A chain of toy shops sells flying toys under its own label and talks prices with its suppliers every year. It wants a ready-to-fly toy quadcopter that looks like a modern twin-tailed jet fighter. Children of about eight and up will fly it in living rooms and gardens, and will crash it often. It should hold its own height and level, stand on the floor like a parked jet, and show by coloured lights which way it points. The blades' tips must not strike furniture or curtains when it bumps into them sideways.

This is a cheap toy. Each extra part or minute of handwork comes up again at the next price talk. The handset, the charging lead and a spare battery come in the same box, so a child must be able to change the battery without tools.

The maker is a toy moulder with a hand assembly line. Its tools should open straight wherever they can, and its line has no skilled soldering after the electronics are tested.

| Need | Target or limit |
|---|---|
| Yearly volume | 200,000 |
| Room in the box, length × width × height | 275 × 205 × 85 mm |
| Flying mass | at most 55 g |
| Flight on one charge | 7 minutes |
| Handset link | 2.4 GHz, 80 m in the open |
| Wind | flies in up to 3 m/s |
| Falls | works after a fall that stops it at 100 g |
| Battery release | finger force of at most 8 N |
| Charging | outside the aircraft, on the chain's 5 V USB lead for one 3.7 V lithium cell, with a male BT2.0 plug |
| Standards | EN 71-1 and EN 62115 |

**Design reasoning**

**What 55 grams and seven minutes ask for**

I aim at 48 g, to keep some of the 55 g in hand. That is a weight of 0.47 N, or 0.12 N for each rotor in the hover. Steering and gusts need a good deal more, so I size each rotor for 0.22 N. Four give 0.88 N, which is 1.9 times the weight, and still 1.6 times at the 55 g limit.

I estimate 11.5 W in the hover, or 3.1 A at 3.7 V. Seven minutes then take 3.1 × 0.117 = 0.36 Ah, so the cell is 400 mAh.

In a 100 g stop the whole aircraft weighs about 47 N. I share this out as 4 N at each motor, 14 N at the battery and 16 N at the body.

**Fitting four rotors into a fighter's outline**

The usual X layout puts two rotors ahead and two behind. With a wing swept by 40° and rotors 43 mm from the middle, a front rotor's axis would lie only 11 mm behind the leading edge. Its opening needs 22.5 mm, so it would break out of the wing. I turn the cross into a plus. Two rotors sit on the keel, 92 mm apart, and one in each wing, 80 mm apart. Every opening is then closed all round.

The openings are 45 mm across and the propellers 40 mm, which leaves 2.5 mm at the tips. A 30 mm propeller would need a third more ideal power for the same lift, since power goes with one over the diameter, and the flight would drop to about 5 minutes. Openings of 50 mm would leave 30 mm between the wing rotors, and the battery bay there is 30.8 mm wide.

The keel pair turns clockwise and the wing pair anticlockwise, so the aircraft yaws by motor speed alone. Red propellers on the keel and black ones in the wings keep the two hands apart on the line.

**A body that is its own bumper**

The plan area left around the openings is about 14,000 mm². A single ABS skin of 0.8 mm over it weighs about 12 g, and it cracks at the edges. Expanded polypropylene bead foam at 50 g/l makes the whole body and both fins for about 5 g, springs back, and rings the rotors without a separate guard.

The foam is steam-moulded in a two-part tool that parts along the widest line of nose, wings and tailplanes. Belly, wings and tail booms are cored from below to a skin of about 3 mm. Hollows in the nose bring the balance back toward the rotors. The fins lean out by 35° and would lock in that tool, so they are moulded flat and glued into slots. The canopy is 0.3 mm PETG, vacuum-formed and painted silver.

**One hard frame inside the soft body**

Motors glued into foam one by one would each need aligning by hand, and the battery latches need a hard edge anyway. One ABS moulding therefore holds the battery bay, four arms and four motor pods. Each arm is a channel, open below, 4.6 mm wide and 3.7 mm deep at the pod, growing to 5.2 mm at its root. The fall's 4 N acts 16.5 mm from where the arm begins to widen. That is 66 N mm, or about 7 MPa in bending, which is low for ABS, as that yields near 40 MPa.

Two straps on the deck clamp the foam to the frame with four screws. Glue would save the screws but would shut the electronics in for good.

**Direct drive**

A propeller takes about 1 mN m at 41,000 rpm. A brushed coreless motor of 7 × 16 mm gives 0.5 mN m per ampere, so it draws 2.1 A with its own friction, and it stalls at 3.4 mN m. Two bronze bushes guide its shaft, the lower one takes the thrust, and no reducer is needed. Brushless motors would last longer, but each needs a three-phase driver where this one needs a transistor and a diode. At this price they lose.

The motors push up into the pods until four hooks catch under the can. A shoulder above takes the thrust.

**A battery that a child can change**

A bare pouch on a flying lead would be pulled by its wires at every change. I put the cell in a closed, welded ABS case with a BT2.0 socket, which suits the chain's lead. The same push that clicks the case into the belly also plugs it in. The plug is keyed, and ribs in the bay stop a case that is turned round.

Two side latches hold it. Each barb overlaps its ledge by 0.7 mm. I estimate release at a pinch of 4.1 N, and 23 N of hold against the fall's 14 N.

**Current, wires and signals**

Full power takes 4 × 2.1 + 0.1 = 8.5 A. The cell gives 10 A and the plug is rated at 9 A, with 15 A in bursts. The slide switch carries only the controller, radio, sensors and lamps, and a main transistor feeds the motors. The controller cuts them when a propeller is blocked.

One board, 27 × 30 mm with a tab at each end, lies level between the openings. It carries the inertial and pressure sensors that keep the toy level and at its height. Motor leads run in the arms' channels, up through the lamp towers, and plug in from above, so no motor is soldered in on the line. The cell is bought with its socket already wired. The antenna is a 31 mm wire, a quarter wave at 2.4 GHz, kept clear of the motor leads. Lamps look into the openings: green in front, red behind, blue in both wings.

**Tools for 200,000 a year**

Frame, straps, battery case, lid and legs are injection-moulded in ABS, and propellers and wheels in PP, which bends before it breaks. All these tools open straight, except those for the legs. They need one slide each for the holes across the fork.

**Putting it together and taking it apart**

1. Push the motors into the frame from below and press their leads into the clips.
2. Screw the tested board down and plug in the motors.
3. Lower the foam body over the frame, add the straps and drive four screws.
4. Pin the wheels into their legs and glue the legs in, then the fins and the canopy.
5. Press on the propellers with each motor backed from below, and click in the battery.

For repair, four deck screws free the body. It lifts off past the propellers, which are smaller than the openings.

**Check against the brief**

- Volume: moulded parts and plug-in wiring suit 200,000 a year. Cost is not worked out here, and has to be, with the line's minutes, before tools are ordered.
- Size: met, about 245 × 182 × 72 mm with fins and wheels, in a room of 275 × 205 × 85 mm.
- Mass: met at 48 g by estimate, to be confirmed on the scales.
- Flight time: not shown yet. 3.1 A gives 7 minutes, but the hover may take up to 3.8 A, and then they need 0.44 Ah. The current is to be tested, and above a mean of 3.4 A the cell and its case must grow.
- Radio reach of 80 m: to be tested.
- Wind: at 3 m/s I expect about 0.05 N on the side, and up to 0.11 N more from turning the wind down through the openings. That is a lean of up to 19°, which takes 0.50 N of lift. Gusts are to be tested.
- Fall at 100 g: by estimate the arms hold, with 4 N against the 15 N at which one may yield, and so do the latches, with 14 N against 23 N. A landing on one wheel is still to be worked out for leg and foam. To be tested by dropping.
- Battery release: 4.1 N, and 5.4 N at the latch's stop, by estimate, against a limit of 8 N. To be tested.
- Charging: met, outside the aircraft by the BT2.0 plug.
- Blade tips: met for furniture, since foam stands outside them on every side. In the wings they run almost level with the foam's top, so curtains are to be tested. If the blades catch, the wing motors must sit lower.
- EN 71-1 and EN 62115: to be tested. The openings have no grille, so fingers can reach the blades from above and below. A grille would cost lift and mass: eight of half a gram make 52 g, the hover then takes 3.1 × (52/48)^1.5 = 3.5 A, and seven minutes take 0.41 Ah, more than the cell holds. Instead, the blades have round edges, of 0.3 mm radius, and rounded tips, where square ones would meet a finger with sharp corners. Box and manual warn to keep fingers, hair and eyes away. Whether a blade at full speed can still cut a finger is to be tested. If it can, the grilles must go in after all, with a larger cell.

Some weak spots stay open. Lift falls to about 0.81 N at 3.7 V, 1.7 times the weight, so flips late in a charge will be poor. The plug has only 0.5 A in hand at full power, so its heating has to be measured, and the controller must cap the current if it runs hot. A keel arm may yield at about 15 N, so the pod itself must be held when a motor is changed. The latches' buttons hang 8 mm below the rim of the battery bay and show from the side. The foam's draft, mostly 1.5°, is lean, and its release from the tool is to be tested.

design.py (build123d, millimetres) builds the pieces and their assembly, and ends with product, the parts list, where each made piece names the folder of its shop programs. Its other words: bodies: what moves as one, the first standing still; joins: how the copies of a body hold; joints: a tree, each at 0 in the pose drawn; holds_by: the pair that keeps a setting, or hand, or load; stops: copies that meet at the end of a range; rolls: how it runs on the floor; cables: drawn only; order: each copy with the way it comes from, and how far; show: about six seconds of the product at work; along: threaded on before the wire is fixed; limbs: a latch, tab or flap that bends as part of its piece; yearly: how many are made in a year; spec: the ratings, loads, sizes and flows of such a product; drives: what moves each axis; balances: it walks, flies, swims or balances. Part 1 of 2:

FILE: design.py
import functools
import math

from build123d import *


# x runs to the left wing, y aft, z up from the floor; the origin lies under the middle of the rotors.

# Rotors: place, and the heading of the arm from the rotor to the middle of the body
KEEL_ROTOR, WING_ROTOR, WING_ROTOR_Y = 46, 40, 2
ROTORS = {"front": (0, -KEEL_ROTOR, 90), "left": (WING_ROTOR, WING_ROTOR_Y, 180),
          "rear": (0, KEEL_ROTOR, 270), "right": (-WING_ROTOR, WING_ROTOR_Y, 0)}
DUCT_D = 45

# Foam body
FOAM_DRAFT = 1.5
SEAM = [(-150.5, 27.5), (-97, 29.7), (-45, 34), (52, 30.3), (74, 28), (96, 28)]  # y, z of the widest line, where the mould parts
LAND, BEVEL, EDGE = 1.1, 2, 1.8  # half height of the square edge, width of its bevel, half thickness behind it
NOSE = [  # y, half width, bottom, top
    (-150.5, 0.6, 26.8, 28.1), (-150.1, 1.5, 25.7, 29), (-149, 2.6, 24.5, 30.1), (-146.5, 3.8, 23.1, 31.5),
    (-142, 5.3, 21.7, 33.4), (-134, 7.2, 20.3, 36.3), (-124, 8.9, 19.5, 39.4), (-112, 10.2, 19.2, 42.6),
    (-99, 11, 19.2, 45.8), (-86, 11.5, 19.4, 48), (-74, 12, 21, 48.3), (-62, 12.5, 24, 45.5)]
NOSE_FULL = (2.1, 2.4)  # fullness of the section above and below the seam; 2 is an ellipse
HULL = [  # y, half width, half width of the belly, belly, top on the keel, at x = 12, at x = 19, 4 inside the edge
    (-97, 22.3, 9.5, 17.7, 32, 31.7, 31.3, 31), (-80, 25.2, 12.5, 18, 37.5, 35.7, 33.8, 33), (-63, 28.2, 17, 21.2, 41, 39.3, 37, 35),
    (-45, 31.5, 20.5, 24.2, 42, 40.8, 38.8, 36.3), (-22, 33, 18.5, 23, 41.6, 40.9, 39.3, 36), (0, 33, 17, 23.4, 41.4, 40.8, 39.1, 35.7),
    (22, 34, 18.5, 25.5, 40.9, 40.2, 38.4, 35.2), (45, 35, 24, 26.3, 38.3, 37.8, 36.6, 33.8), (67, 35, 24, 26.2, 36, 35.7, 35.1, 32.8),
    (88, 34, 24, 26.2, 33, 33, 32.8, 30.8)]
HULL_RIBS, HULL_LAND = (12, 19), 0.8
FAIRING = [(-88, 12, 32.5, 35), (-80, 15.5, 34.2, 41), (-72, 17.5, 35.3, 43.5), (-61, 18, 36.7, 43)]  # y, x and z of its foot on the shoulder, z at the hoop
INTAKE_LIP = [(7, -95.5), (30, -73.5)]  # two points of the upper edge in plan
INTAKE_SILL = [(7, -94), (24, -63)]  # and of the lower edge
TAIL_EDGE = [(7, 74.5), (14, 71.5), (24, 80.5), (30, 82), (40, 82)]
TAIL_SLOPE = 1.8  # how far the tail's upper edge stands forward of its lower
STINGER_Y, STINGER_Z, STINGER_R, STINGER_H = 75, 29.5, 5, 6.5
WING = [(20, -54, 57.5, 36.8, 26.6), (80, -3, 40.5, 33.7, 29.3), (89.5, 5.2, 32.3, 33.4, 29.7)]  # x, leading edge, trailing edge, top, bottom
TAILPLANE = [(24.5, 37, 85.5, 31.5, 27.8), (38, 52, 94.5, 30.9, 27.4), (56.5, 72.8, 89.3, 29.9, 26.4)]  # the bottom
TIP = 1.5  # bevel outboard of the last section
RIB_X, RIB_Y, RIB_L, RIB_D, RIB_Z = 26.6, -31.5, 15, 2.4, 36.7
HOOP_GROOVE_Y = -75
GEAR_DOOR_Y, GEAR_DOOR_Z = (-112, -95), 25.5
LINE_W, LINE_DEPTH = 0.7, 0.4
DECK_LINES = [  # panel lines of the left half, as runs of points
    [(0, -12.5), (7.3, -12.5), (7.3, 13), (0, 13)], [(0, -7.5), (4.6, -7.5), (4.6, 2), (0, 2)], [(0, -4.5), (2, -4.5), (2, -1)],
    [(0, 7.5), (4, 7.5), (4, 10.5), (0, 10.5)], [(16, -26), (16, -3)], [(16, 7), (16, 26)], [(21.5, -34), (21.5, -14)],
    [(12.7, -18), (14.3, -18)], [(9.5, 12.5), (13.6, 12.5), (13.6, 21)], [(19, 19), (19, 29)],
    [(21.3, -63), (25.3, -63.5), (26.3, -54.5), (22.8, -54), (21.3, -63)], [(18, -78), (20, -66)],
    [(14, -85.5), (22.5, -77), (24.3, -66)], [(27.2, -52), (28.3, -44)]]
LOUVRE_X, LOUVRE_Y, LOUVRE_TOOTH, LOUVRE_PITCH, LOUVRES = (9.3, 10.9, 12.4, 14), -10.4, 0.9, 3.8, 6  # saw-toothed
TAILPLANE_LINES = [[(37, 59), (53.5, 76.5), (53.5, 87)], [(49, 71.8), (33, 87.5)], [(36, 66), (36, 79), (32, 83)]]
MARK_D, MARK_PIP, MARK_H = 2.6, 0.6, 0.25  # the steam nozzles' marks: a ring of six pips round a seventh
WING_MARKS, TAILPLANE_MARKS = [(34.5, -29), (66, -4.5), (81, 10), (63, 21), (56, 41.5)], [(38.4, 73.3), (47.5, 82.5)]
DECK_MARKS, FLANK_MARKS, NOSE_MARKS = [(0, -0.5), (25.6, -46.7), (32.5, 46)], [(20.8, -73)], [(0, -124), (0, -142)]  # none on the ducts' upright walls
FLASH, FLASH_H, FLASH_Y = 0.15, 0.4, (-149, -97)  # the parting line's ridge along the nose

# Canopy, in its own frame: y from its front edge, z from its rim
CANOPY_Y, CANOPY_Z, CANOPY_TILT = -117.3, 37.9, 6
CANOPY_L, CANOPY_T, CANOPY_DRAFT = 38, 0.3, 5
CANOPY = [(-2, 6, 1.4), (5, 7.1, 5.4), (13, 7.9, 7.9), (22, 8.4, 8.8), (31, 8.5, 7.7), (40, 8.2, 5.2)]  # y, half width, height
CANOPY_SEAT = (4, 35, 3)  # from, to, height of the foam plug under it
HOLLOWS = [  # width, from y, to y, floor, mouth: two under the canopy, one under the hoop and two in the chin lighten the nose for balance
    (9.4, -110, -85, 27, 46), (8.2, -109.4, -94.5, 23.2, 27), (17, -79.2, -72.4, 39, 32), (6.4, -133, -113.6, 33, 17), (5.4, -138.5, -127, 30.8, 17)]
POCKET_SKIN, POCKET_RIM, POCKET_R, POCKET_Z = 3, 3, 1.5, (17, 37)
BOOM_POCKET = (29.5, 68, 10, 20, 28.4)  # x, y, width, length and ceiling, under the fin's slot
BELLY_POCKET = [(12.5, -80.3), (16, -64)]  # its left side
POCKETS = [  # the left half's thick places are cored from below, up to an even skin and short of each duct's rim
    [(18.5, -23.6), (10, -23.6), (10, -35), (25, -35), (31, -40), (54, -20.5), (40, -15), (18.5, -15)],
    [(22, 17), (22, 36), (12, 27)],
    [(39, 10), (58, -17.3), (87.5, 7.8), (87.5, 29.8), (78.4, 37.6), (39, 48.8)], [(10, 55), (21.5, 55), (21.5, 74), (14, 67.5), (10, 67.5)]]

# Fins, in their own frame: x aft, y up the fin, z through it
FIN_X, FIN_Z, FIN_LEAN, FIN_T = 26.8, 33.3, 35, 3.7
FIN = [(26.5, 1), (76.5, 1), (76.5, 4), (84, 17.5), (75, 47), (60.5, 47), (26.5, 3.8)]
FIN_BEVEL = 0.8
FIN_INNER_LINES = [[(53, 8), (53, 33)], [(69, 8), (69, 42)]]
FIN_OUTER_LINES = [[(36, 11), (51, 29)], [(54, 32), (62, 41.5)], [(67.5, 22), (67.5, 41)], [(73, 41), (79.5, 18)]]
FIN_MARKS = [(45.5, 13.5), (61, 12.5), (61.5, 32), (75, 20)]
KEEL = [(-2.4, 4.2), (-2.4, 2), (-1.1, -1.7), (2.3, -1.7), (2.9, 1), (2, 5)]  # across the body and up, from the fin's root
KEEL_Y = (26, 77)
GLUE = 0.1

# Propellers
PROP_D, HUB_D, HUB_BELOW, HUB_ABOVE = 40, 3.6, 3.4, 1.9
PROP_RISE = 4.2  # of the blades over the motor's face; the hub clears its neck by 0.5
BLADE = [  # radius, width in plan, pitch angle, share of the full thickness; the last two round off the tip
    (0.9, 2.4, 24, 1), (3, 3.9, 28, 1), (6, 6.3, 26, 1), (10, 7.8, 21, 1), (14, 7.8, 17, 1), (17, 6.7, 14, 1), (19, 4.6, 13, 1),
    (19.74, 3.1, 12.3, 1), (19.89, 2.6, 12.1, 0.87), (PROP_D / 2, 2, 12, 0.5)]
BLADE_EDGE, BLADE_T = 0.6, 0.9
PROP_BORE, PROP_GRIP = 0.85, 0.72  # three flats in the bore crush on the 0.8 shaft
PROP_ANGLES = {"front": 129, "left": 62, "rear": 44, "right": 86}

# Coreless motor 7 x 16, from the bottom of its brush cap
MOTOR_D, MOTOR_L, SHAFT_D, SHAFT_OUT = 7, 16.5, 0.8, 4.8
MOTOR_Z = {"front": 14.5, "left": 13.3, "rear": 11.5, "right": 13.3}  # each propeller turns in its duct
CAN_WALL, CAP_H, NECK_D, NECK_H = 0.3, 2, 2.4, 0.3
MAGNET_D, MAGNET_Z, WINDING_D, WINDING_T, WINDING_Z = 4.8, (4.5, 14.5), 6, 0.4, (2.8, 15)
BUSH_D, BUSH_L, COMMUTATOR_D = 1.6, 1.5, 1.3

# Frame
WALL, DRAFT, INSIDE_R, PLAY = 1.1, 0.6, 0.35, 0.2
FRAME_Z, DECK_Z = 21, 29.7  # rim of the battery bay and top of its roof
ROOF_Z, ROOF_R = DECK_Z - WALL, 0.8
BAY_W, BAY_L, BAY_R, MOUTH = 30.8, 41, 2.1, 0.6  # and the chamfer in its mouth
ARM_W, ARM_H = 4.6, 3.7
ARM_ROOT_H, ARM_BLEND = 5.2, 1  # the arm deepens to its root
ARM_FLARE, CHANNEL_FLARE = (16.5, 22), (18.5, 23)  # it flares into the tower between these radii, outside and inside
CLIPS, CLIP_GAP = (9, 16.5), 1.25  # pairs of ribs in each channel that pinch both leads
POD_D, POD_WINDOW, POD_EYE, POD_FOOT = 9.6, 3, 4.6, 2
POD_BORE, HOOK, HOOK_W = 6.92, 0.32, 1.8
LAMP_Z, LAMP_TOWER_W, LAMP_TOWER_TOP = 29.2, 7, 31
LAMP_D, LAMP_L, LAMP_FLANGE, LAMP_PITCH, LAMP_LEG = 3, 5.2, 3.8, 2.54, 0.5  # T-1 lamp
ARM_L, TOWER_FACE = KEEL_ROTOR - BAY_L / 2, DUCT_D / 2 + 0.1  # from the rotor's axis to the lamp tower's back wall, and to its face
LAMP_BACK = ARM_L + WALL - 0.1  # the lamp's flange lies in that wall
CHIMNEY_W, CHIMNEY_L = LAMP_TOWER_W - 2 * WALL, 2  # the motor's plug and leads go up inside the tower
SPINE_TOP = 32.8  # the towers' cheeks run on as ribs across the roof and tie opposite arms together
SCREW_D, CLEAR_D, HEAD_D, HEAD_H = 1.4, 1.6, 2.7, 1.15  # thread-forming screws
PILOT_D, PILOT_DEPTH, BOSS_D = 1.15, 5, 3.2
STRAP_X, STRAP_Y, STRAP_L, STRAP_W, STRAP_T, STRAP_TOP = 8, 17.8, 21.6, 5.4, 1, 41.2
CUP_D, CUP_BORE, POST_TOP, SQUEEZE = 5, 3.2, 36.4, 0.4  # the straps press into the foam by SQUEEZE
STRAP_SCREWS = [(sx * STRAP_X, sy * STRAP_Y) for sy in (-1, 1) for sx in (-1, 1)]
ROOF_WINDOWS = [(6.4, -8.6, 3.6, 11.2), (8.6, 8.4, 8, 3.6), (6.4, 13.1, 3.6, 3.2)]  # x, y, width and length of the vents in the left half
GUIDE_GAP, GUIDE_LEAD = 0.15, 1.5  # ribs lead the battery from the bay's mouth onto its plug
SIDE_GUIDES = [(1, 15), (-1, 15), (-1, -15)]  # side and y; the rear ones bar a battery that is turned round
LEDGE_X, LEDGE_H = 12.55, 1.4  # the battery's latches catch on these

# Battery: a pouch cell in a welded case that plugs into the belly
CELL_W, CELL_L, CELL_T = 16, 35, 9  # the pouch is 33 long, and its protection board takes 2 more
CASE_W, CASE_L, CASE_R, CASE_Z, CASE_TOP = 19, 38.5, 2, 17.4, ROOF_Z - 0.1
CASE_WALL, CASE_DRAFT, CASE_LEAD = 0.9, 0.5, 1.2  # the room is 17 by 36.5 by 10.2: a cell 0.5 over size goes in, and can still swell
LID_T, TONGUE_W, TONGUE_H, LID_POST_D = 1.05, 1, 0.5, 1
RIDGE_W, RIDGE_H, RIDGE_ANGLE = 0.4, 0.3, 60  # the weld's energy director, drawn as moulded: it melts where it stands in the case's rim
BLISTER_X, BLISTER_Y, BLISTER_R, LEAD_Y, LEAD_SLOT = 14.15, -3.3, 1.3, -16.2, 3.6  # the side chamber for socket and leads, and its opening to the cell's head
LATCH_X, LATCH_ROOT, LATCH_Z, LATCH_TOP = 12.45, 16.5, 14.5, FRAME_Z - PLAY
LATCH_T, LATCH_ROOT_T, LATCH_BAR = 1.3, 1.9, 1.6  # the arm tapers, so that it bends evenly
BARB, BARB_Y, BARB_Z, BARB_TOP = 0.8, (0.1, 3.1), FRAME_Z + LEDGE_H + 0.1, 24.5  # abreast of the battery's centre of mass
BUTTON_Z, LIP, LIP_L = 13, 0.9, 1.9  # each button reaches 8 below the wing's arm, and has a lip either side of the barb

# Flight board, plugs and switch
BOARD_W, BOARD_L, BOARD_T, BOARD_R, BOARD_Z = 27, 30, 0.8, 2, SPINE_TOP + PLAY
BOARD_TOP, BOARD_ROOM_TOP = BOARD_Z + BOARD_T, 37
TAB_W, TAB_END, TAB_R = 11.2, 19.2, 1  # a tab at each end carries a motor's socket and driver
BOARD_SCREWS = [(sx * 11.3, sy * 13) for sy in (-1, 1) for sx in (-1, 1)]
MOTOR_SOCKETS = {"front": (29.9, 1.4, 0), "left": (30.8, -5.4, -30), "rear": (29.9, 1.4, 0), "right": (30.8, 5.4, 30)}  # along the arm from its rotor, across, and turn
MOTOR_PLUG = dict(w=4.2, mouth=2.5, back=2, h=1.4, mated=1.65, wall=0.5, floor=0.25, pitch=1.2, bite=0.03)  # Molex Pico-EZmate 1.2, two poles, pressed in from above
BATTERY_PINS = (11.4, -7.5)
PLUG_W, PLUG_L, SHROUD_H, SHROUD_WALL, GRIP_H, NOSE_H = 3.4, 6.4, 7, 0.45, 4, 4.5  # BT2.0 battery plug, keyed by one round end
PIN_PITCH, PIN, PIN_HOLE, CONTACT_D, CONTACT_BORE, CONTACT_TAIL = 2.8, 1, 1.3, 1.6, 0.96, 2  # its 1 mm pins, and their sprung sleeves
BLISTER_TOP = BOARD_Z - SHROUD_H - PLAY
LAMP_PADS = {"front": 33.6, "left": 28.4, "rear": 33.6, "right": 28.4}  # along the arm from its rotor
LAMP_HOLE, WIRE_HOLE = 0.9, 0.7
ANTENNA_PAD, ANTENNA_L = (3.7, -10.6), 31  # quarter wave at 2.4 GHz
BARO_AT, BARO_SIZE, PAD_SIZE, PAD_R = (5, 0.5), (2.5, 2, 1), (5, 5, 3), 0.6
MOTOR_WIRE, BATTERY_WIRE, ANTENNA_WIRE = 0.7, 1.3, 0.5  # over the insulation: AWG 28, 22 and 32
SWITCH_AT, SWITCH_SIZE, SWITCH_TRAVEL, KNOB, KNOB_L = (-11.8, -6.1), (4.4, 8.6, 4.7), 2, 2, 10  # SS12D07, under the board
SWITCH_PITCH, SWITCH_LUGS, SWITCH_HOLE, LUG_HOLE = 2, 8.2, 0.8, 1.3

# Landing gear
WHEEL_D, WHEEL_T, WHEEL_RIM, WHEEL_HUB_D, WHEEL_HUB_T, SPOKE_W = 12.8, 1.4, 1.1, 3.6, 3.3, 1.1
AXLE_D, AXLE_L, AXLE_Z = 1.5, 6, WHEEL_D / 2
WHEEL_BORE, AXLE_SEAT = 1.75, 1.5  # the wheel runs on the axle, whose knurl bites into one prong
KNURL_D, KNURL_L, KNURL_TEETH = 1.7, 1.1, 10
NOSE_GEAR, MAIN_GEAR = (0, -87.7), (33, 40)
NOSE_SEAT, MAIN_SEAT = 19.2, 25.5  # height of the foam face that the leg bears on
GEAR = {"nose": (*NOSE_GEAR, NOSE_SEAT), "left": (*MAIN_GEAR, MAIN_SEAT), "right": (-MAIN_GEAR[0], MAIN_GEAR[1], MAIN_SEAT)}
FORK_GAP, PRONG_T, PRONG_W, PRONG_TAPER = 3.6, 1.15, 4.2, 5
NOSE_SHOULDER = (9.6, 3.6)  # length and depth of the nose fork's head
LEG_FLANGE, LEG_PEG = (8, 10.5, 1), (1.4, 6, 4.5)


def tan(degrees):
    return math.tan(math.radians(degrees))


def line_through(points, t):
    """Height at t of the broken line through points; its end pieces run on."""
    for (t0, v0), (t1, v1) in zip(points, points[1:]):
        if t <= t1:
            break
    return v0 + (v1 - v0) * (t - t0) / (t1 - t0)


def seam(y):
    return line_through(SEAM, y)


def at_rotor(name, z=0):
    """The rotor's frame: x points along its arm to the middle of the body."""
    x, y, heading = ROTORS[name]
    return Location((x, y, z), (0, 0, heading))


def on_arm(name, along, aside=0):
    """Where a point of the rotor's frame lies in plan."""
    x, y, _ = (at_rotor(name) * Pos(along, aside)).position
    return round(x, 3), round(y, 3)


def curve(points, **words):
    return Edge.make_spline([Vector(p) for p in points], parameters=list(range(len(points) + bool(words.get("periodic")))), **words)


def outline_at(points, z):
    return Wire.make_polygon([(x, y, z) for x, y in points])


def both_sides(half):
    return half + [(-x, y) for x, y in reversed(half) if x]


def oval(y, half, bottom, top, mid, full):
    """A closed section across y, widest at height mid."""
    points = []
    for k in range(20):
        s, c = math.sin(k * math.pi / 10), -math.cos(k * math.pi / 10)
        power, high = (2 / full[0], top - mid) if c > 0 else (2 / full[1], mid - bottom)
        points.append((half * math.copysign(abs(s) ** power, s), y, mid + high * math.copysign(abs(c) ** power, c)))
    return Wire([curve(points, periodic=True)])


def strokes(runs, z0, z1):
    """Bars of the panel lines' width along runs of points, from z0 to z1."""
    with BuildPart() as bars:
        with BuildSketch(Plane.XY.offset(z0)):
            for run in runs:
                for (x0, y0), (x1, y1) in zip(run, run[1:]):
                    with Locations(((x0 + x1) / 2, (y0 + y1) / 2)):
                        SlotCenterToCenter(math.hypot(x1 - x0, y1 - y0), LINE_W, rotation=math.degrees(math.atan2(y1 - y0, x1 - x0)))
        extrude(amount=z1 - z0, dir=(0, 0, 1))
    return bars.part


def marks(places, z0, z1):
    with BuildPart() as pips:
        with BuildSketch(Plane.XY.offset(z0)):
            with Locations(*places):
                Circle(MARK_PIP / 2)
                with PolarLocations(MARK_D / 2, 6):
                    Circle(MARK_PIP / 2)
        extrude(amount=z1 - z0, dir=(0, 0, 1))
    return pips.part


def mirrored(runs):
    return runs + [[(-x, y) for x, y in run] for run in runs]


def drafted(w, l, z0, z1, draft, r=0, at=(0, 0)):
    """A block of w by l at z0 that narrows toward z1."""
    with BuildPart() as block:
        with BuildSketch(Plane.XY.offset(z0)):
            with Locations(at):
                RectangleRounded(w, l, r) if r else Rectangle(w, l)
        extrude(amount=z1 - z0, taper=draft)
    return block.part


def brick(x0, x1, y0, y1, z0, z1):
    return Solid.make_box(abs(x1 - x0), abs(y1 - y0), abs(z1 - z0), Plane((min(x0, x1), min(y0, y1), min(z0, z1))))


def tapered(points, z0, z1, draft, corners=(), r=0):
    """The block of an outline at z0 that narrows toward z1; the listed corners are rounded."""
    with BuildPart() as block:
        with BuildSketch(Plane.XY.offset(z0)) as outline:
            Polygon(*points, align=None)
            if corners:
                fillet([v for v in outline.vertices() if any(math.dist((v.X, v.Y), points[k]) < 0.01 for k in corners)], r)
        extrude(amount=abs(z1 - z0), dir=(0, 0, z1 - z0), taper=draft)
    return block.part


def across(points, half, corners=(), r=0):
    """The bar of a side view of (x, z), half to each side; the listed corners are rounded."""
    with BuildPart() as bar:
        with BuildSketch(Plane.XZ) as view:
            Polygon(*points, align=None)
            if corners:
                fillet([v for v in view.vertices() if any(math.dist((v.X, v.Y), points[k]) < 0.01 for k in corners)], r)
        extrude(amount=half, both=True)
    return bar.part


def turned(points, at=(0, 0)):
    """The solid of a profile of (radius, z) about an upright axis."""
    face = Face(Wire.make_polygon([(r, 0, z) for r, z in points]))
    return Pos(*at) * Solid.revolve(face, 360, Axis.Z)


@functools.cache
def nose(inset=0):
    rows = NOSE[5:] if inset else NOSE
    return Solid.make_loft([oval(y, w - inset, z0 + inset, z1 - inset, seam(y), NOSE_FULL) for y, w, z0, z1 in rows])


@functools.cache
def hull():
    """The centre body from the intakes to the tail: a crowned deck, a square edge, and sides that tuck in to a flat belly."""
    sections = []
    for y, w, belly_w, belly, keel, inner, outer, edge in HULL:
        high, low = seam(y) + HULL_LAND, seam(y) - HULL_LAND
        half = [(w, high), (w - 4, edge), (min(HULL_RIBS[1], w - 7.5), outer), (min(HULL_RIBS[0], w - 13), inner), (0, keel)]
        edges = [curve([(x, y, z) for x, z in both_sides(half)]), Edge.make_line((-belly_w, y, belly), (belly_w, y, belly))]
        for s in (1, -1):
            bulge = (s * (belly_w + 0.55 * (w - belly_w)), y, belly + 0.45 * (low - belly))
            edges += [Edge.make_line((s * w, y, high), (s * w, y, low)), curve([(s * w, y, low), bulge, (s * belly_w, y, belly)])]
        sections.append(Wire(edges))
    return Solid.make_loft(sections)


def fairing():
    """The hollow blend from the hoop into the shoulders."""
    sections = []
    for y, foot_x, foot_z, top in FAIRING:
        top_x = 8.5
        flank = [(foot_x, foot_z), (top_x + 0.38 * (foot_x - top_x), foot_z + 0.4 * (top - foot_z)), (top_x, top)]
        edges = [curve([(s * x, y, z) for x, z in flank]) for s in (1, -1)]
        sections.append(Wire(edges + [Edge.make_line((-x, y, z), (x, y, z)) for x, z in flank[::2]]))
    return Solid.make_loft(sections)


def aerofoil(stations, edge_line):
    """A wing or tailplane: cambered faces inside a bevelled edge that follows edge_line."""
    x, front, back = (b + (b - a) * TIP / (stations[-1][0] - stations[-2][0]) for a, b in zip(stations[-2][:3], stations[-1][:3]))
    middle = (line_through(edge_line, front) + line_through(edge_line, back)) / 2
    sections = []
    for x, front, back, top, bottom, edge in [*((*row, EDGE) for row in stations), (x, front, back, middle + LAND + 0.1, middle - LAND - 0.1, LAND + 0.1)]:
        zf, zb = line_through(edge_line, front), line_through(edge_line, back)
        edges = [Edge.make_line((x, y, z - LAND), (x, y, z + LAND)) for y, z in ((front, zf), (back, zb))]
        for s, crown in ((1, top), (-1, bottom)):
            a, b = (x, front + BEVEL, zf + s * edge), (x, back - BEVEL, zb + s * edge)
            edges += [Edge.make_line((x, front, zf + s * LAND), a), curve([a, (x, (front + back) / 2, crown), b]), Edge.make_line(b, (x, back, zb + s * LAND))]
        sections.append(Wire(edges))
    return Solid.make_loft(sections, ruled=True)


def bubble(inset=0):
    """The canopy's outside, or with an inset the room in it."""
    shape = Solid.make_loft([oval(y, w - inset, -3, h - inset, -1, (2, 2)) for y, w, h in CANOPY])
    plan = drafted(2 * CANOPY[3][1] + 1 - 2 * inset, CANOPY_L - 2 * inset, 0, 12, CANOPY_DRAFT, 4 - inset, (0, CANOPY_L / 2))
    return shape & plan


CANOPY_PLACE = Location((0, CANOPY_Y, CANOPY_Z), (CANOPY_TILT, 0, 0))


def fin_place(side):
    lean = math.radians(FIN_LEAN)
    return Location(Plane((side * FIN_X, 0, FIN_Z), x_dir=(0, 1, 0), z_dir=(math.cos(lean), 0, -side * math.sin(lean))))


def fin_slot(side):
    """The groove that takes a fin's keel, open upward."""
    (_, _), (x1, z1), (x2, z2), (x3, z3), (x4, z4), _ = KEEL
    top = 6
    section = [(x1 - GLUE - 0.1, top), (x1 - GLUE, z1), (x2 - GLUE, z2), (x3 + GLUE, z3), (x4 + GLUE, z4), (x4 + GLUE + (top - z4) * tan(FIN_LEAN), top)]
    ends = [Wire.make_polygon([(side * (FIN_X + x), y + way * (GLUE + (z - z2) * tan(FOAM_DRAFT)), FIN_Z + z) for x, z in section]) for y, way in zip(KEEL_Y, (-1, 1))]
    return Solid.make_loft(ends, ruled=True)


def skin():
    """The foam's outer shape, before any opening."""
    with BuildPart() as centre:
        add(hull())
        # Raked intake faces
        lip, sill = (both_sides(edge + [(45, edge[-1][1]), (45, -110)]) for edge in (INTAKE_LIP, INTAKE_SILL))
        add(Solid.make_loft([outline_at(sill, 17), outline_at(lip, 29), outline_at(lip, 45)], ruled=True), mode=Mode.SUBTRACT)
        # Notched tail edge
        low = both_sides(TAIL_EDGE + [(TAIL_EDGE[-1][0], 100)])
        high = [(x, y - TAIL_SLOPE) for x, y in low]
        add(Solid.make_loft([outline_at(low, 25), outline_at(low, 28.8), outline_at(high, 38)], ruled=True), mode=Mode.SUBTRACT)
        # Panel lines and louvres
        louvres = [[(x, LOUVRE_Y + k * LOUVRE_PITCH + n % 2 * LOUVRE_TOOTH) for n, x in enumerate(LOUVRE_X)] for k in range(LOUVRES)]
        add(strokes(mirrored(DECK_LINES + louvres), 31.8, 45) - Pos(0, 0, -LINE_DEPTH) * hull(), mode=Mode.SUBTRACT)
        # Nozzle marks on the deck, the shoulders and under them
        add([marks(both_sides(DECK_MARKS), 31, 45) & Pos(0, 0, MARK_H) * hull(), marks(both_sides(FLANK_MARKS), 17, 31) & Pos(0, 0, -MARK_H) * hull()])
    with BuildPart() as front:
        add([nose(), fairing()])
        # Nozzle marks on the nose, and the seam along its sides
        band = Rot(0, 0, 90) * across([(y, seam(y) + s * FLASH_H / 2) for s in (-1, 1) for y in FLASH_Y[::-s]], 15)
        add([marks(NOSE_MARKS, 29, 45) & Pos(0, 0, MARK_H) * nose(), *(band & Pos(s * FLASH, 0, 0) * nose() for s in (1, -1))])
        # Groove round the hoop, and the gear door sunk into the chin
        add(brick(-15, 15, HOOP_GROOVE_Y - LINE_W / 2, HOOP_GROOVE_Y + LINE_W / 2, 42.5, 52) - nose(LINE_DEPTH), mode=Mode.SUBTRACT)
        add(brick(-15, 15, *GEAR_DOOR_Y, 15, GEAR_DOOR_Z) - nose(LINE_DEPTH), mode=Mode.SUBTRACT)
        # Canopy seat with its plug
        add(CANOPY_PLACE * drafted(34, CANOPY_L + PLAY, 0, 14, -8, 12, (0, CANOPY_L / 2)), mode=Mode.SUBTRACT)
        y0, y1, high = CANOPY_SEAT
        add(CANOPY_PLACE * (bubble(CANOPY_T + GLUE) & drafted(30, y1 - y0, 0, high, 12, at=(0, (y0 + y1) / 2))))
    wing = aerofoil(WING, SEAM[2:4])
    tailplane = aerofoil(TAILPLANE, SEAM[3:])
    wing += marks(WING_MARKS, 32, 40) & Pos(0, 0, MARK_H) * wing
    pips = marks(TAILPLANE_MARKS, 28.5, 34) & Pos(0, 0, MARK_H) * tailplane
    tailplane = tailplane - (strokes(TAILPLANE_LINES, 28.5, 34) - Pos(0, 0, -LINE_DEPTH) * tailplane) + pips
    with BuildPart() as whole:
        add(centre.part)
        add(front.part)
        add([wing, wing.mirror(Plane.YZ)])
        add([tailplane, tailplane.mirror(Plane.YZ)])
        # Stinger between the tail's notches
        with BuildSketch(Plane.XZ.offset(-STINGER_Y)):
            with BuildLine():
                Polyline((0, STINGER_Z + STINGER_H), (0, 26.6), (STINGER_R, 26.6), (STINGER_R, STINGER_Z))
                EllipticalCenterArc((0, STINGER_Z), STINGER_R, STINGER_H)
            make_face()
        revolve(axis=Axis((0, STINGER_Y, 0), (0, 0, 1)))
        # Rib at each wing root
        with BuildSketch(Plane.XY.offset(RIB_Z - 2)):
            with Locations((RIB_X, RIB_Y), (-RIB_X, RIB_Y)):
                SlotOverall(RIB_L + 0.8, RIB_D + 0.8, rotation=90)
        extrude(amount=3.3, taper=12)
    return whole.part


def duct(x, y):
    """A rotor's opening, narrowest at the seam."""
    r, waist, reach = DUCT_D / 2, seam(y), 20
    wide = r + reach * tan(FOAM_DRAFT)
    return turned([(0, waist - reach), (wide, waist - reach), (r, waist), (wide, waist + reach), (0, waist + reach)], (x, y))


def lead_room(name):
    """The hollow over a lamp tower's cheeks, and the groove that the motor's leads arch through to the board."""
    x0, side, half = ARM_L - CHIMNEY_L + 0.2, math.copysign(1, MOTOR_SOCKETS[name][1]), LAMP_TOWER_W / 2 + PLAY
    cheeks = [(x0, DECK_Z), (x0 + 0.1, LAMP_TOWER_TOP + PLAY), (x0 + 1.6, SPINE_TOP + PLAY), (x0 + 3.2, BOARD_TOP + 1.9), (x0 + 7, BOARD_TOP + 2.2), (x0 + 7.2, DECK_Z)]
    arch = [(x0 - 0.05, DECK_Z), (x0 + 0.1, LAMP_TOWER_TOP + 1.4), (x0 + 0.7, BOARD_TOP + 0.3), (x0 + 2.6, BOARD_TOP + 1.9), (x0 + 6.8, BOARD_TOP + 2.4), (x0 + 7, DECK_Z)]
    return [at_rotor(name) * (across(view, 10) & drafted(20, far - near, DECK_Z, BOARD_ROOM_TOP, FOAM_DRAFT, at=(ARM_L, side * (near + far) / 2)))
            for view, near, far in ((cheeks, -half, half), (arch, 0.3, half + 1.3))]


def frame_room():
    """The hollow that frame, board, lamps and strap cups stand in."""
    r = CUP_D / 2 + GLUE
    with BuildPart() as room:
        add(drafted(BAY_W + 3 * PLAY, BAY_L + 3 * PLAY, FRAME_Z, DECK_Z, FOAM_DRAFT, BAY_R))
        add(drafted(BOARD_W + 1.8, BOARD_L + 2.2, DECK_Z, BOARD_ROOM_TOP, FOAM_DRAFT, BOARD_R))
        add(drafted(TAB_W + 1.2, 2 * TAB_END + 1.2, DECK_Z, BOARD_ROOM_TOP, FOAM_DRAFT, TAB_R))
        add([turned([(0, DECK_Z), (r + 0.1, DECK_Z), (r, BOARD_ROOM_TOP + 1.5), (r, 43), (0, 43)], at) for at in STRAP_SCREWS])
        add([at_rotor(name) * drafted(14, LAMP_TOWER_W + 3 * PLAY, FRAME_Z, LAMP_TOWER_TOP + PLAY, 1, at=(ARM_L + 0.5, 0)) for name in ROTORS])
        add([hollow for name in ROTORS for hollow in lead_room(name)])
    return room.part


def pocket(corners, grow):
    with BuildPart() as core:
        with BuildSketch(Plane.XY.offset(POCKET_Z[0])):
            Polygon(*corners, align=None)
            with Locations(*[(x, y) for x, y, _ in ROTORS.values()]):
                Circle(DUCT_D / 2 + POCKET_RIM, mode=Mode.SUBTRACT)
            offset(amount=-POCKET_R)
            offset(amount=POCKET_R + grow)
        extrude(amount=POCKET_Z[1] - POCKET_Z[0], taper=FOAM_DRAFT)
    return core.part


def pockets(grow=0):
    """The hollows in the underside of belly, wings and tail booms."""
    under_skin = Pos(0, 0, grow - POCKET_SKIN) * (hull() + aerofoil(WING, SEAM[2:4]))
    x, y, w, l, ceiling = BOOM_POCKET
    left = [pocket(corners, grow) & under_skin for corners in POCKETS] + [drafted(w + 2 * grow, l + 2 * grow, FRAME_Z, ceiling + grow, FOAM_DRAFT, POCKET_R, (x, y))]
    return [*left, *(one.mirror(Plane.YZ) for one in left), pocket(both_sides(BELLY_POCKET), grow) & under_skin]


def make_body():
    shape, room, cored = skin(), frame_room(), pockets()
    hollows = [drafted(w, y1 - y0, floor, mouth, -FOAM_DRAFT, 2.5, (0, (y0 + y1) / 2)) for w, y0, y1, floor, mouth in HOLLOWS]
    w, l, _ = LEG_FLANGE
    with BuildPart() as body:
        add(shape)
        # Pads for the main legs
        add([drafted(w + 3, l + 3, MAIN_SEAT + 3.5, MAIN_SEAT, 15, 2.5, GEAR[side][:2]) for side in ("left", "right")])
        # Four ducts, slots for the fins, seats for the deck straps and the nose leg
        add([*(duct(x, y) for x, y, _ in ROTORS.values()), fin_slot(1), fin_slot(-1),
             *(drafted(STRAP_L + PLAY, STRAP_W + PLAY, STRAP_TOP - STRAP_T + SQUEEZE, 45, -FOAM_DRAFT, 1.6, (0, y)) for y in (-STRAP_Y, STRAP_Y)),
             drafted(w + 3 * PLAY, l + 3 * PLAY, NOSE_SEAT - 3, NOSE_SEAT, FOAM_DRAFT, 1, NOSE_GEAR)], mode=Mode.SUBTRACT)
        # Room for the frame, hollows and pockets, and sockets for the legs' pegs
        add([room, *hollows, *cored, *(drafted(LEG_PEG[0] + GLUE, LEG_PEG[1] + GLUE, z, z + LEG_PEG[2] + PLAY, 1, at=(x, y)) for x, y, z in GEAR.values())], mode=Mode.SUBTRACT)
    return body.part


def make_canopy():
    outside, room = bubble(), bubble(CANOPY_T)
    with BuildPart() as canopy:
        add(outside)
        add(room, mode=Mode.SUBTRACT)
    return canopy.part


def make_left_fin():
    s, c = math.sin(math.radians(FIN_LEAN)), math.cos(math.radians(FIN_LEAN))
    keel = [(x * s + z * c, x * c - z * s) for x, z in KEEL]
    inner, outer = strokes(FIN_INNER_LINES, -FIN_T, LINE_DEPTH - FIN_T / 2), strokes(FIN_OUTER_LINES, FIN_T / 2 - LINE_DEPTH, FIN_T)
    pips = marks(FIN_MARKS, -FIN_T / 2 - MARK_H, FIN_T / 2 + MARK_H)
    with BuildPart() as fin:
        with BuildSketch():
            Polygon(*FIN, align=None)
        extrude(amount=FIN_T / 2, both=True)
        chamfer([e for face in fin.faces().filter_by(Plane.XY) for e in face.edges()], FIN_BEVEL)
        add([inner, outer], mode=Mode.SUBTRACT)
        add(pips)
        # Keel: its upper edge is the rail along the root, and its ends taper for draft
        y0, y1 = KEEL_Y
        middle = keel[0][0] / 2
        sizes = ((y0, 0.3), (y0 + 2, 1), (y1 - 2, 1), (y1, 0.3))
        add(Solid.make_loft([Wire.make_polygon([(y, middle + (w - middle) * f, t * f) for w, t in keel]) for y, f in sizes], ruled=True))
    return fin.part


def make_right_fin():
    left = make_left_fin()
    with BuildPart() as fin:
        add(left)
        mirror(about=Plane.XY, mode=Mode.REPLACE)
    return fin.part


def blade(hand):
    """One blade along +x, with round edges; hand 1 lifts when it turns anticlockwise seen from above."""
    sections = []
    for r, width, angle, share in BLADE:
        e, t, camber, pitch = share * BLADE_EDGE / 2, share * BLADE_T / 2, min(width / 30, 0.15), math.radians(hand * angle)
        s, c = math.sin(pitch), math.cos(pitch)
        half = (width / 2 - e) / c  # along the chord, to the centre of each round edge
        front, back = ([(side * (half + e * math.sin(k * math.pi / 4)), side * e * math.cos(k * math.pi / 4)) for k in range(5)] for side in (1, -1))
        runs = [[(-half, e), (0, camber + t), (half, e)], front, [(half, -e), (0, camber - t), (-half, -e)], back]
        sections.append(Wire([curve([(r, u * c - v * s, u * s + v * c) for u, v in run]) for run in runs]))
    return Solid.make_loft(sections)


def propeller(hand):
    one = blade(hand)
    with BuildPart() as prop:
        with Locations((0, 0, -HUB_BELOW)):
            Cylinder(HUB_D / 2, HUB_BELOW + HUB_ABOVE, align=(Align.CENTER, Align.CENTER, Align.MIN))
        fillet(prop.edges().sort_by(Axis.Z)[-1], 0.7)
        with PolarLocations(0, 2):
            add(one)
        # Bore with three flats and a lead-in; its floor sets the hub's height on the shaft
        with BuildSketch(Plane.XY.offset(-HUB_BELOW)):
            Circle(PROP_BORE / 2)
            RegularPolygon(PROP_GRIP / 2, 3, major_radius=False, mode=Mode.INTERSECT)
        extrude(amount=HUB_BELOW + SHAFT_OUT - PROP_RISE, mode=Mode.SUBTRACT)
        add(turned([(0, -HUB_BELOW), (PROP_BORE / 2 + 0.25, -HUB_BELOW), (0, PROP_BORE / 2 + 0.25 - HUB_BELOW)]), mode=Mode.SUBTRACT)
    return prop.part


def make_red_propeller():
    return propeller(-1)


def make_black_propeller():
    return propeller(1)


def hook_cross(motor_z, reach=POD_D / 2):
    """Two bars across a pod, as wide as its hooks at the motor's foot, and wider above."""
    low, high = motor_z - POD_FOOT - 1, motor_z + MOTOR_L + 2
    with BuildPart() as cross:
        for turn in (45, 135):
            with BuildSketch(Plane.YZ.rotated((0, 0, turn))):
                half = HOOK_W / 2 + (high - motor_z) * tan(DRAFT)
                Polygon((-HOOK_W / 2, low), (HOOK_W / 2, low), (half, high), (-half, high), align=None)
            extrude(amount=reach, both=True)
    return cross.part


def arm_top(x):
    return line_through([(POD_D / 2, FRAME_Z + ARM_H), (TOWER_FACE, FRAME_Z + ARM_ROOT_H)], x)


def arm_plan(inset, flare, end):
    """Arm, flare and tower seen from above, as a block with draft."""
    half = [(1, ARM_W / 2 - inset), (flare[0], ARM_W / 2 - inset), (flare[1], LAMP_TOWER_W / 2 - inset), (end, LAMP_TOWER_W / 2 - inset)]
    return tapered([(x, -y) for x, y in half] + half[::-1], FRAME_Z, SPINE_TOP, DRAFT)


def wire_way():
    """The channel under an arm, which turns up the chimney in its tower."""
    x0, lean = ARM_L - CHIMNEY_L, (DECK_Z - FRAME_Z) * tan(DRAFT)
    side = [(2, FRAME_Z), (ARM_L, FRAME_Z), (ARM_L - lean, DECK_Z), (x0 + lean, DECK_Z), (x0 + lean / 2, arm_top(x0) - WALL), (2, arm_top(2) - WALL)]
    return arm_plan(WALL, CHANNEL_FLARE, ARM_L + 1) & across(side, LAMP_TOWER_W, [4], ARM_BLEND)


def clips():
    """Ribs in the channel, with a funnel that leads both wires into the slit between them."""
    gap, lead = CLIP_GAP / 2, 0.45
    slit = both_sides([(gap + lead, FRAME_Z), (gap, FRAME_Z + lead), (gap - 0.03, FRAME_Z + ARM_ROOT_H)])
    with BuildPart() as ribs:
        add([drafted(1, ARM_W - WALL, arm_top(x) - WALL / 2, FRAME_Z, DRAFT, at=(x, 0)) for x in CLIPS])
        add(Rot(0, 0, 90) * across(slit, ARM_L), mode=Mode.SUBTRACT)
    return ribs.part


@functools.cache
def arm(motor_z, reach):
    """A motor pod on the z axis, and along +x its channel arm, its lamp tower, and the two ribs that run on to the middle at reach."""
    r, bore, top = POD_D / 2, POD_BORE / 2, motor_z + MOTOR_L
    foot, slope, hook = motor_z - POD_FOOT, tan(DRAFT), MOTOR_D / 2 - HOOK
    back, lean = ARM_L + WALL / 2, (DECK_Z - FRAME_Z) * slope
    side = [(2, FRAME_Z), (back, FRAME_Z), (back, DECK_Z), (reach, DECK_Z), (reach, SPINE_TOP), (ARM_L, SPINE_TOP), (ARM_L - 1.5, LAMP_TOWER_TOP),
            (TOWER_FACE + lean, LAMP_TOWER_TOP), (TOWER_FACE, arm_top(TOWER_FACE)), (2, arm_top(2))]
    beam = arm_plan(0, ARM_FLARE, reach + 1) & across(side, LAMP_TOWER_W, [8], ARM_BLEND)
    gutter = drafted(reach, CHIMNEY_W - 2 * lean, DECK_Z, SPINE_TOP, -DRAFT, at=(ARM_L - CHIMNEY_L + lean + reach / 2, 0))
    wide, cross = bore + (MOTOR_L + POD_FOOT) * slope, hook_cross(motor_z)
    seat = turned([(0, foot), (wide, foot), (bore, top), (POD_EYE / 2, top), (POD_EYE / 2, top + WALL), (0, top + WALL)]) - cross
    strips = turned([(0, foot), (wide, foot), (hook, motor_z - HOOK - 0.3), (hook, motor_z - HOOK), (bore, motor_z - MOTOR_D / 2 + bore), (wide, top + WALL), (0, top + WALL)]) & cross
    with BuildPart() as part:
        add(turned([(0, foot), (r - 0.5, foot), (r - (FRAME_Z - foot - 0.4) * tan(1), foot + 0.4), (r, FRAME_Z),
                    (r - (top - FRAME_Z) * tan(1), top), (r - 0.5, top + WALL), (0, top + WALL)]))
        add(beam)
        add([wire_way(), gutter], mode=Mode.SUBTRACT)
        add(clips())
        # Seat for a 7 mm can, with the eye that the hub turns in: it grips under the shoulder, and on four strips that end in hooks
        # The hooks' backs slope at 45 degrees: with the pod held in the fingers, about 20 N on the shaft pushes a worn motor out
        add([seat, strips], mode=Mode.SUBTRACT)
        # Four windows leave four springy legs
        add([Rot(0, 0, turn) * drafted(POD_D + 1, POD_WINDOW, foot, FRAME_Z, DRAFT) for turn in (0, 90)], mode=Mode.SUBTRACT)
    return part.part


def lamp_cradle():
    """The notches of a lamp tower that lens and flange lie in."""
    with BuildPart() as notch:
        for x, d in ((DUCT_D / 2 - 1, LAMP_D), (ARM_L - 1, LAMP_FLANGE)):
            with BuildSketch(Plane.YZ.offset(x)):
                with Locations((0, LAMP_Z + 2)):
                    SlotCenterToCenter(4, d + PLAY, rotation=90)
            extrude(amount=2.8)
    return notch.part


def lamp_slot(name):
    """The slot in the roof for a lamp's legs."""
    return at_rotor(name) * brick(ARM_L, LAMP_PADS[name] + 1, -(LAMP_FLANGE + PLAY) / 2, (LAMP_FLANGE + PLAY) / 2, ROOF_Z - ROOF_R, DECK_Z)


def post(at, top, deep):
    """A post on the bay's roof, with a pilot hole and lead-ins."""
    r, pilot = BOSS_D / 2, PILOT_D / 2
    outside = turned([(0, DECK_Z), (r + (top - DECK_Z) * tan(1), DECK_Z), (r, top - 0.3), (r - 0.3, top), (0, top)], at)
    return outside, turned([(0, top - deep), (pilot - deep * tan(DRAFT), top - deep), (pilot, top - 0.2), (pilot + 0.2, top), (0, top)], at)


def guides():
    """Ribs from the bay's sides to the battery's case, down to the mouth. A thick pair at each wing's arm carries its root up to the roof, and holds the latch's ledge."""
    w, inner, lean = CASE_W + 2 * GUIDE_GAP, BAY_W / 2 - WALL / 2, (ROOF_Z - FRAME_Z) * tan(DRAFT)
    way = both_sides([(w / 2 + GUIDE_LEAD, FRAME_Z), (w / 2, FRAME_Z + GUIDE_LEAD), (w / 2 - lean, ROOF_Z - CASE_LEAD), (w / 2 - lean - CASE_LEAD, ROOF_Z)])
    with BuildPart() as ribs:
        add([drafted(6, 1.05, ROOF_Z, FRAME_Z, DRAFT, at=(side * (inner - 3), y)) for side, y in SIDE_GUIDES])
        add([drafted(6, LAMP_TOWER_W + 2 * lean, ROOF_Z, FRAME_Z, DRAFT, at=(side * (inner - 3), WING_ROTOR_Y)) for side in (1, -1)])
        add(across(way, BAY_L), mode=Mode.SUBTRACT)
    return ribs.part


def latch_well(side):
    """The room between a pair of ribs that a barb rises into; it is open through the roof, where the lamp's legs lie."""
    x0, x1 = CASE_W / 2, WING_ROTOR - ARM_L - WALL
    return drafted(x1 - x0, CHIMNEY_W - 0.4, FRAME_Z, DECK_Z, -DRAFT, at=(side * (x0 + x1) / 2, WING_ROTOR_Y))


def ledge(side):
    x1, top = WING_ROTOR - ARM_L - WALL / 2, FRAME_Z + LEDGE_H
    section = [(LEDGE_X + MOUTH, FRAME_Z), (x1, FRAME_Z), (x1, top), (LEDGE_X, top), (LEDGE_X, FRAME_Z + MOUTH)]
    return Pos(0, WING_ROTOR_Y, 0) * across([(side * x, z) for x, z in section], CHIMNEY_W / 2)


def bay():
    """The middle of the frame: a battery bay that is open below, with the board's and the straps' posts on its roof."""
    inner_w, inner_l = BAY_W - 2 * WALL, BAY_L - 2 * WALL
    posts = [post(at, POST_TOP, PILOT_DEPTH) for at in STRAP_SCREWS] + [post(at, BOARD_Z, BOARD_Z - ROOF_Z) for at in BOARD_SCREWS]
    room, ribs = drafted(inner_w, inner_l, FRAME_Z, ROOF_Z, DRAFT, BAY_R - WALL), guides()
    mouth = drafted(inner_w + 2 * MOUTH, inner_l + 2 * MOUTH, FRAME_Z, FRAME_Z + 2 * MOUTH, 40, BAY_R - WALL + MOUTH)
    with BuildPart() as part:
        add(drafted(BAY_W, BAY_L, FRAME_Z, DECK_Z, DRAFT, BAY_R))
        add([room.fillet(ROOF_R, room.faces().sort_by(Axis.Z)[-1].edges()), mouth], mode=Mode.SUBTRACT)
        add(ribs)
        # Windows for the battery's plug and the switch, and vents under the board
        with BuildSketch(Plane.XY.offset(ROOF_Z - ROOF_R)):
            with Locations(BATTERY_PINS):
                RectangleRounded(PLUG_W + 3 * PLAY, PLUG_L + 3 * PLAY, 0.5)
            with Locations(SWITCH_AT):
                RectangleRounded(SWITCH_SIZE[0] + 2 * PLAY, SWITCH_SIZE[1] + 2 * PLAY, 0.4)
            for x, y, w, l in ROOF_WINDOWS:
                with Locations((x, y), (-x, y)):
                    RectangleRounded(w, l, 1.2)
        extrude(amount=WALL + ROOF_R, mode=Mode.SUBTRACT)
        # Posts
        add([outside for outside, _ in posts])
        add([hole for _, hole in posts], mode=Mode.SUBTRACT)
    return part.part


def make_frame():
    arms = [at_rotor(name) * arm(MOTOR_Z[name], max(abs(x), abs(y))) for name, (x, y, _) in ROTORS.items()]
    middle, cradle, chimney = bay(), lamp_cradle(), wire_way() & brick(TOWER_FACE, ARM_L, -ARM_W, ARM_W, FRAME_Z, DECK_Z)
    with BuildPart() as frame:
        add(middle)
        add([at_rotor(name) * chimney for name in ("left", "right")], mode=Mode.SUBTRACT)
        add(arms)
        # Cradles for the lamps, and the wells and ledges for the battery's latches
        add([*(at_rotor(name) * cradle for name in ROTORS), lamp_slot("front"), lamp_slot("rear"), latch_well(1), latch_well(-1)], mode=Mode.SUBTRACT)
        add([ledge(1), ledge(-1)])
    return frame.part

def lips():
    """From y to y of the two lips on a button; the mould's steel rises between them to the barb."""
    return [(BARB_Y[0] - PLAY - LIP_L, BARB_Y[0] - PLAY), (BARB_Y[1] + PLAY, BARB_Y[1] + PLAY + LIP_L)]


def latch():
    """The left latch: a deep leaf on a bar across the case's back, with a barb above its tip and a button below. The case's side stops it when it is pinched."""
    (tip, _), (_, heel) = lips()
    x0, x1, side, back, end = LATCH_X - LATCH_T, LATCH_X, CASE_W / 2, CASE_L / 2, CASE_L / 2 + LATCH_BAR
    arm = [(x1 - LATCH_ROOT_T, LATCH_ROOT), (x0, heel), (x0, BARB_Y[0]), (x0 + 0.35, tip), (x1, tip), (x1, end)]
    leaf = [*arm, (-1, end), (-1, back - CASE_WALL), (side - CASE_WALL, back - CASE_WALL), (side - CASE_WALL, LATCH_ROOT - 1), (side, LATCH_ROOT - 1), (side, LATCH_ROOT)]
    below = [*arm, (side - 2.5, end), (side - 2.5, back + PLAY), (x1 - LATCH_ROOT_T, back + PLAY)]
    under = [(tip - 1, BUTTON_Z), (heel, BUTTON_Z), (heel + 3, LATCH_Z), (end + 1, LATCH_Z), (end + 1, CASE_Z), (tip - 1, CASE_Z)]
    post = [(x0 + 0.05, LATCH_TOP), (x1 - 0.05, LATCH_TOP), (x1 - 0.05, BARB_Z), (x1 + BARB, BARB_Z), (x1 + BARB, BARB_Z + 0.4), (x1 - 0.2, BARB_TOP), (x0 + 0.09, BARB_TOP)]
    with BuildPart() as spring:
        add(tapered(leaf, CASE_Z, LATCH_TOP, CASE_DRAFT, [0, 5, 11], 0.5))
        add(tapered(below, CASE_Z, BUTTON_Z, CASE_DRAFT, [5, 8], 0.5) & Rot(0, 0, 90) * across(under, BAY_W))
        add(Pos(0, sum(BARB_Y) / 2, 0) * across(post, (BARB_Y[1] - BARB_Y[0]) / 2))
        add([brick(x1 - 0.5, x1 + LIP, y0 + 0.04, y1, BUTTON_Z, BUTTON_Z + LIP) for y0, y1 in lips()])
    return spring.part


def keyed(inset, z0, z1, draft=0):
    """The battery plug's section, round at its front end and square at the other."""
    w, l = PLUG_W - 2 * inset, PLUG_L - 2 * inset
    with BuildPart() as block:
        with BuildSketch(Plane.XY.offset(z0)):
            SlotOverall(l, w, rotation=90)
            Rectangle(w, l / 2, align=(Align.CENTER, Align.MIN))
        extrude(amount=z1 - z0, taper=draft)
    return block.part


def make_battery_case():
    """A shell over the cell, open below, with a side chamber for the socket and its leads, and a latch on each side."""
    y0, (x, y), spring = -CASE_L / 2, BATTERY_PINS, latch()
    shell = drafted(CASE_W, CASE_L, CASE_Z, CASE_TOP, CASE_DRAFT, CASE_R)
    blister = drafted(BLISTER_X, BLISTER_Y - y0, CASE_Z, BLISTER_TOP, CASE_DRAFT, BLISTER_R, (BLISTER_X / 2, (BLISTER_Y + y0) / 2))
    x1, y1 = BLISTER_X - CASE_WALL + 0.05, BLISTER_Y - CASE_WALL + 0.1
    chamber = drafted(x1 - CASE_W / 2, y1 - y0 - CASE_WALL, CASE_Z, BLISTER_TOP - CASE_WALL, CASE_DRAFT, INSIDE_R, ((CASE_W / 2 + x1) / 2, (y0 + CASE_WALL + y1) / 2))
    room = drafted(CASE_W - 2 * CASE_WALL, CASE_L - 2 * CASE_WALL, CASE_Z, CASE_TOP - CASE_WALL, CASE_DRAFT, CASE_R - CASE_WALL)
    with BuildPart() as case:
        # The upper edges lead it into the bay
        add(shell.chamfer(CASE_LEAD, None, shell.faces().sort_by(Axis.Z)[-1].edges()))
        add(blister.chamfer(0.5, None, blister.faces().sort_by(Axis.Z)[-1].edges()))
        add([spring, spring.mirror(Plane.YZ)])
        add([room.fillet(0.95, room.faces().sort_by(Axis.Z)[-1].edges()), chamber], mode=Mode.SUBTRACT)
        # Seat of the socket, and the leads' way to the cell's head
        add(drafted(PLUG_W + 1, CASE_WALL, BLISTER_TOP - CASE_WALL, BLISTER_TOP - GRIP_H, DRAFT, at=(x, y - (PLUG_L + CASE_WALL) / 2 - GLUE)))
        add([Pos(x, y) * keyed(-0.04, BLISTER_TOP - CASE_WALL, BLISTER_TOP), drafted(3, LEAD_SLOT, CASE_Z, FRAME_Z + 1, DRAFT, at=(CASE_W / 2, LEAD_Y + 0.3))], mode=Mode.SUBTRACT)
    return case.part


def make_battery_lid():
    """The case's closed floor. A tongue locates it for the ultrasonic weld, whose ridge melts into the case's rim; two posts back the socket, clear of its soldered tails."""
    (x, y), inset, r, seat = BATTERY_PINS, CASE_WALL + GLUE, LID_POST_D / 2, BLISTER_TOP - GRIP_H
    post_side = [(0, CASE_Z), (r + (seat - CASE_Z) * tan(DRAFT), CASE_Z), (r, seat), (0, seat)]
    with BuildPart() as lid:
        with BuildSketch(Plane.XY.offset(CASE_Z)) as floor:
            RectangleRounded(CASE_W, CASE_L, CASE_R)
            with Locations((0, BLISTER_Y)):
                RectangleRounded(BLISTER_X, BLISTER_Y + CASE_L / 2, BLISTER_R, align=(Align.MIN, Align.MAX))
        extrude(amount=-LID_T)
        with BuildSketch(Plane.XY.offset(CASE_Z)):
            RectangleRounded(CASE_W - 2 * inset, CASE_L - 2 * inset, CASE_R - inset)
            RectangleRounded(CASE_W - 2 * (inset + TONGUE_W), CASE_L - 2 * (inset + TONGUE_W), INSIDE_R, mode=Mode.SUBTRACT)
        extrude(amount=TONGUE_H, taper=3)
        # The weld's ridge runs round the middle of the case's wall
        with BuildSketch(Plane.XY.offset(CASE_Z)):
            offset(floor.sketch_local, (RIDGE_W - CASE_WALL) / 2, mode=Mode.ADD)
            offset(floor.sketch_local, -(RIDGE_W + CASE_WALL) / 2, mode=Mode.SUBTRACT)
        extrude(amount=RIDGE_H, taper=RIDGE_ANGLE / 2)
        add([turned(post_side, (x + side * (PLUG_W / 2 - r), y + PLUG_L / 2 - r)) for side in (1, -1)])
    return lid.part


def make_strap():
    floor, r = POST_TOP + WALL - STRAP_TOP, CUP_D / 2
    with BuildPart() as strap:
        with BuildSketch():
            RectangleRounded(STRAP_L, STRAP_W, 1.5)
        extrude(amount=-STRAP_T)
        # Two cups reach down through the foam, and each sits over a post of the frame
        for x in (-STRAP_X, STRAP_X):
            foot = floor - WALL - 0.5
            add(turned([(0, -STRAP_T), (r, -STRAP_T), (r - 0.07, foot), (0, foot)], (x, 0)))
            add(turned([(0, 0), (CUP_BORE / 2, 0), (CUP_BORE / 2 - 0.07, floor), (CLEAR_D / 2, floor), (CLEAR_D / 2, floor - WALL),
                        (BOSS_D / 2 - 0.15, floor - WALL), (BOSS_D / 2 + 0.3, foot), (0, foot)], (x, 0)), mode=Mode.SUBTRACT)
    return strap.part


def leg(seat, shoulder=None):
    """A fork with its axle on the x axis, under a flange and a peg."""
    top, half = seat - AXLE_Z - LEG_FLANGE[2], FORK_GAP / 2
    wide = PRONG_W / 2 + top * tan(PRONG_TAPER)
    with BuildPart() as part:
        with BuildSketch(Plane.YZ):
            Polygon((-wide, top), (-PRONG_W / 2, 0), (PRONG_W / 2, 0), (wide, top), align=None)
            Circle(PRONG_W / 2)
            if shoulder:
                long, deep = shoulder
                with Locations((0, top)):
                    Trapezoid(long, deep, 80, align=(Align.CENTER, Align.MIN), rotation=180)
        extrude(amount=half + PRONG_T + 1, both=True)
        add(drafted(2 * (half + PRONG_T + top * tan(DRAFT)), 20, top, -PRONG_W, DRAFT), mode=Mode.INTERSECT)
        add(drafted(FORK_GAP + 0.1, 20, -PRONG_W, top, DRAFT), mode=Mode.SUBTRACT)
        # Web between the prongs, above the wheel
        add(drafted(FORK_GAP + 1, 1.2, top, WHEEL_D / 2 + 0.8, DRAFT))
        add(drafted(*LEG_FLANGE[:2], top, top + LEG_FLANGE[2], 1, 1))
        add(drafted(*LEG_PEG[:2], top + LEG_FLANGE[2], top + LEG_FLANGE[2] + LEG_PEG[2], 1))
        chamfer(part.faces().sort_by(Axis.Z)[-1].edges(), 0.3)
        under = part.faces().filter_by(Plane.XY).filter_by(lambda face: abs(face.center().Z - top) < 0.01)[0]
        fillet(under.inner_wires()[0].edges(), 0.3)
        add(leg_holes(), mode=Mode.SUBTRACT)
    return part.part


def leg_holes(reach=4):
    """The axle's press seat and the window above it, through both prongs."""
    with BuildPart() as holes:
        with BuildSketch(Plane.YZ):
            Circle(AXLE_SEAT / 2)
            with Locations((0, 3.6)):
                RectangleRounded(1.6, 2.4, 0.4)
        extrude(amount=reach, both=True)
    return holes.part


def make_nose_leg():
    return leg(NOSE_SEAT, NOSE_SHOULDER)


def make_main_leg():
    return leg(MAIN_SEAT)


def make_wheel():
    with BuildPart() as wheel:
        with BuildSketch() as web:
            Circle(WHEEL_D / 2)
            Circle(WHEEL_D / 2 - WHEEL_RIM, mode=Mode.SUBTRACT)
            with PolarLocations(WHEEL_D / 4 - WHEEL_RIM / 4, 3):
                Rectangle(WHEEL_D / 2 - WHEEL_RIM / 2, SPOKE_W)
            Circle(WHEEL_HUB_D / 2 + 0.3)
            fillet([v for hole in web.face().inner_wires() for v in hole.vertices()], 0.4)
        extrude(amount=WHEEL_T / 2, both=True)
        chamfer([e for e in wheel.edges().filter_by(GeomType.CIRCLE) if e.radius > WHEEL_D / 2 - 0.1], 0.25)
        Cylinder(WHEEL_HUB_D / 2, WHEEL_HUB_T)
        fillet([e for e in wheel.edges().filter_by(GeomType.CIRCLE) if abs(e.radius - WHEEL_HUB_D / 2) < 0.01 and abs(e.center().Z) < WHEEL_T / 2 + 0.01], 0.25)
        Hole(WHEEL_BORE / 2)
    return wheel.part


def make_sensor_pad():
    """Open-cell foam, stuck under the deck and squeezed by a quarter onto the pressure sensor, whose port stays free of glue; drawn at its free thickness."""
    with BuildPart() as pad:
        with BuildSketch():
            RectangleRounded(*PAD_SIZE[:2], PAD_R)
        extrude(amount=PAD_SIZE[2])
    return pad.part


def pins(at, pitch):
    x, y = at
    return [(x, y + s * pitch / 2) for s in (-1, 1)]


def lamp_holes(name):
    """Cathode and anode: every lamp's legs are bent alike, so its holes turn with its arm."""
    return [on_arm(name, LAMP_PADS[name], s * LAMP_PITCH / 2) for s in (-1, 1)]


def switch_holes():
    x, y = SWITCH_AT
    return [(x, y + k * SWITCH_PITCH) for k in (-1, 0, 1)]


def board_plan():
    with BuildSketch() as plan:
        RectangleRounded(BOARD_W, BOARD_L, BOARD_R)
        RectangleRounded(TAB_W, 2 * TAB_END, TAB_R)
        fillet([v for v in plan.vertices() if math.dist((abs(v.X), abs(v.Y)), (TAB_W / 2, BOARD_L / 2)) < 0.01], TAB_R)
    return plan.sketch
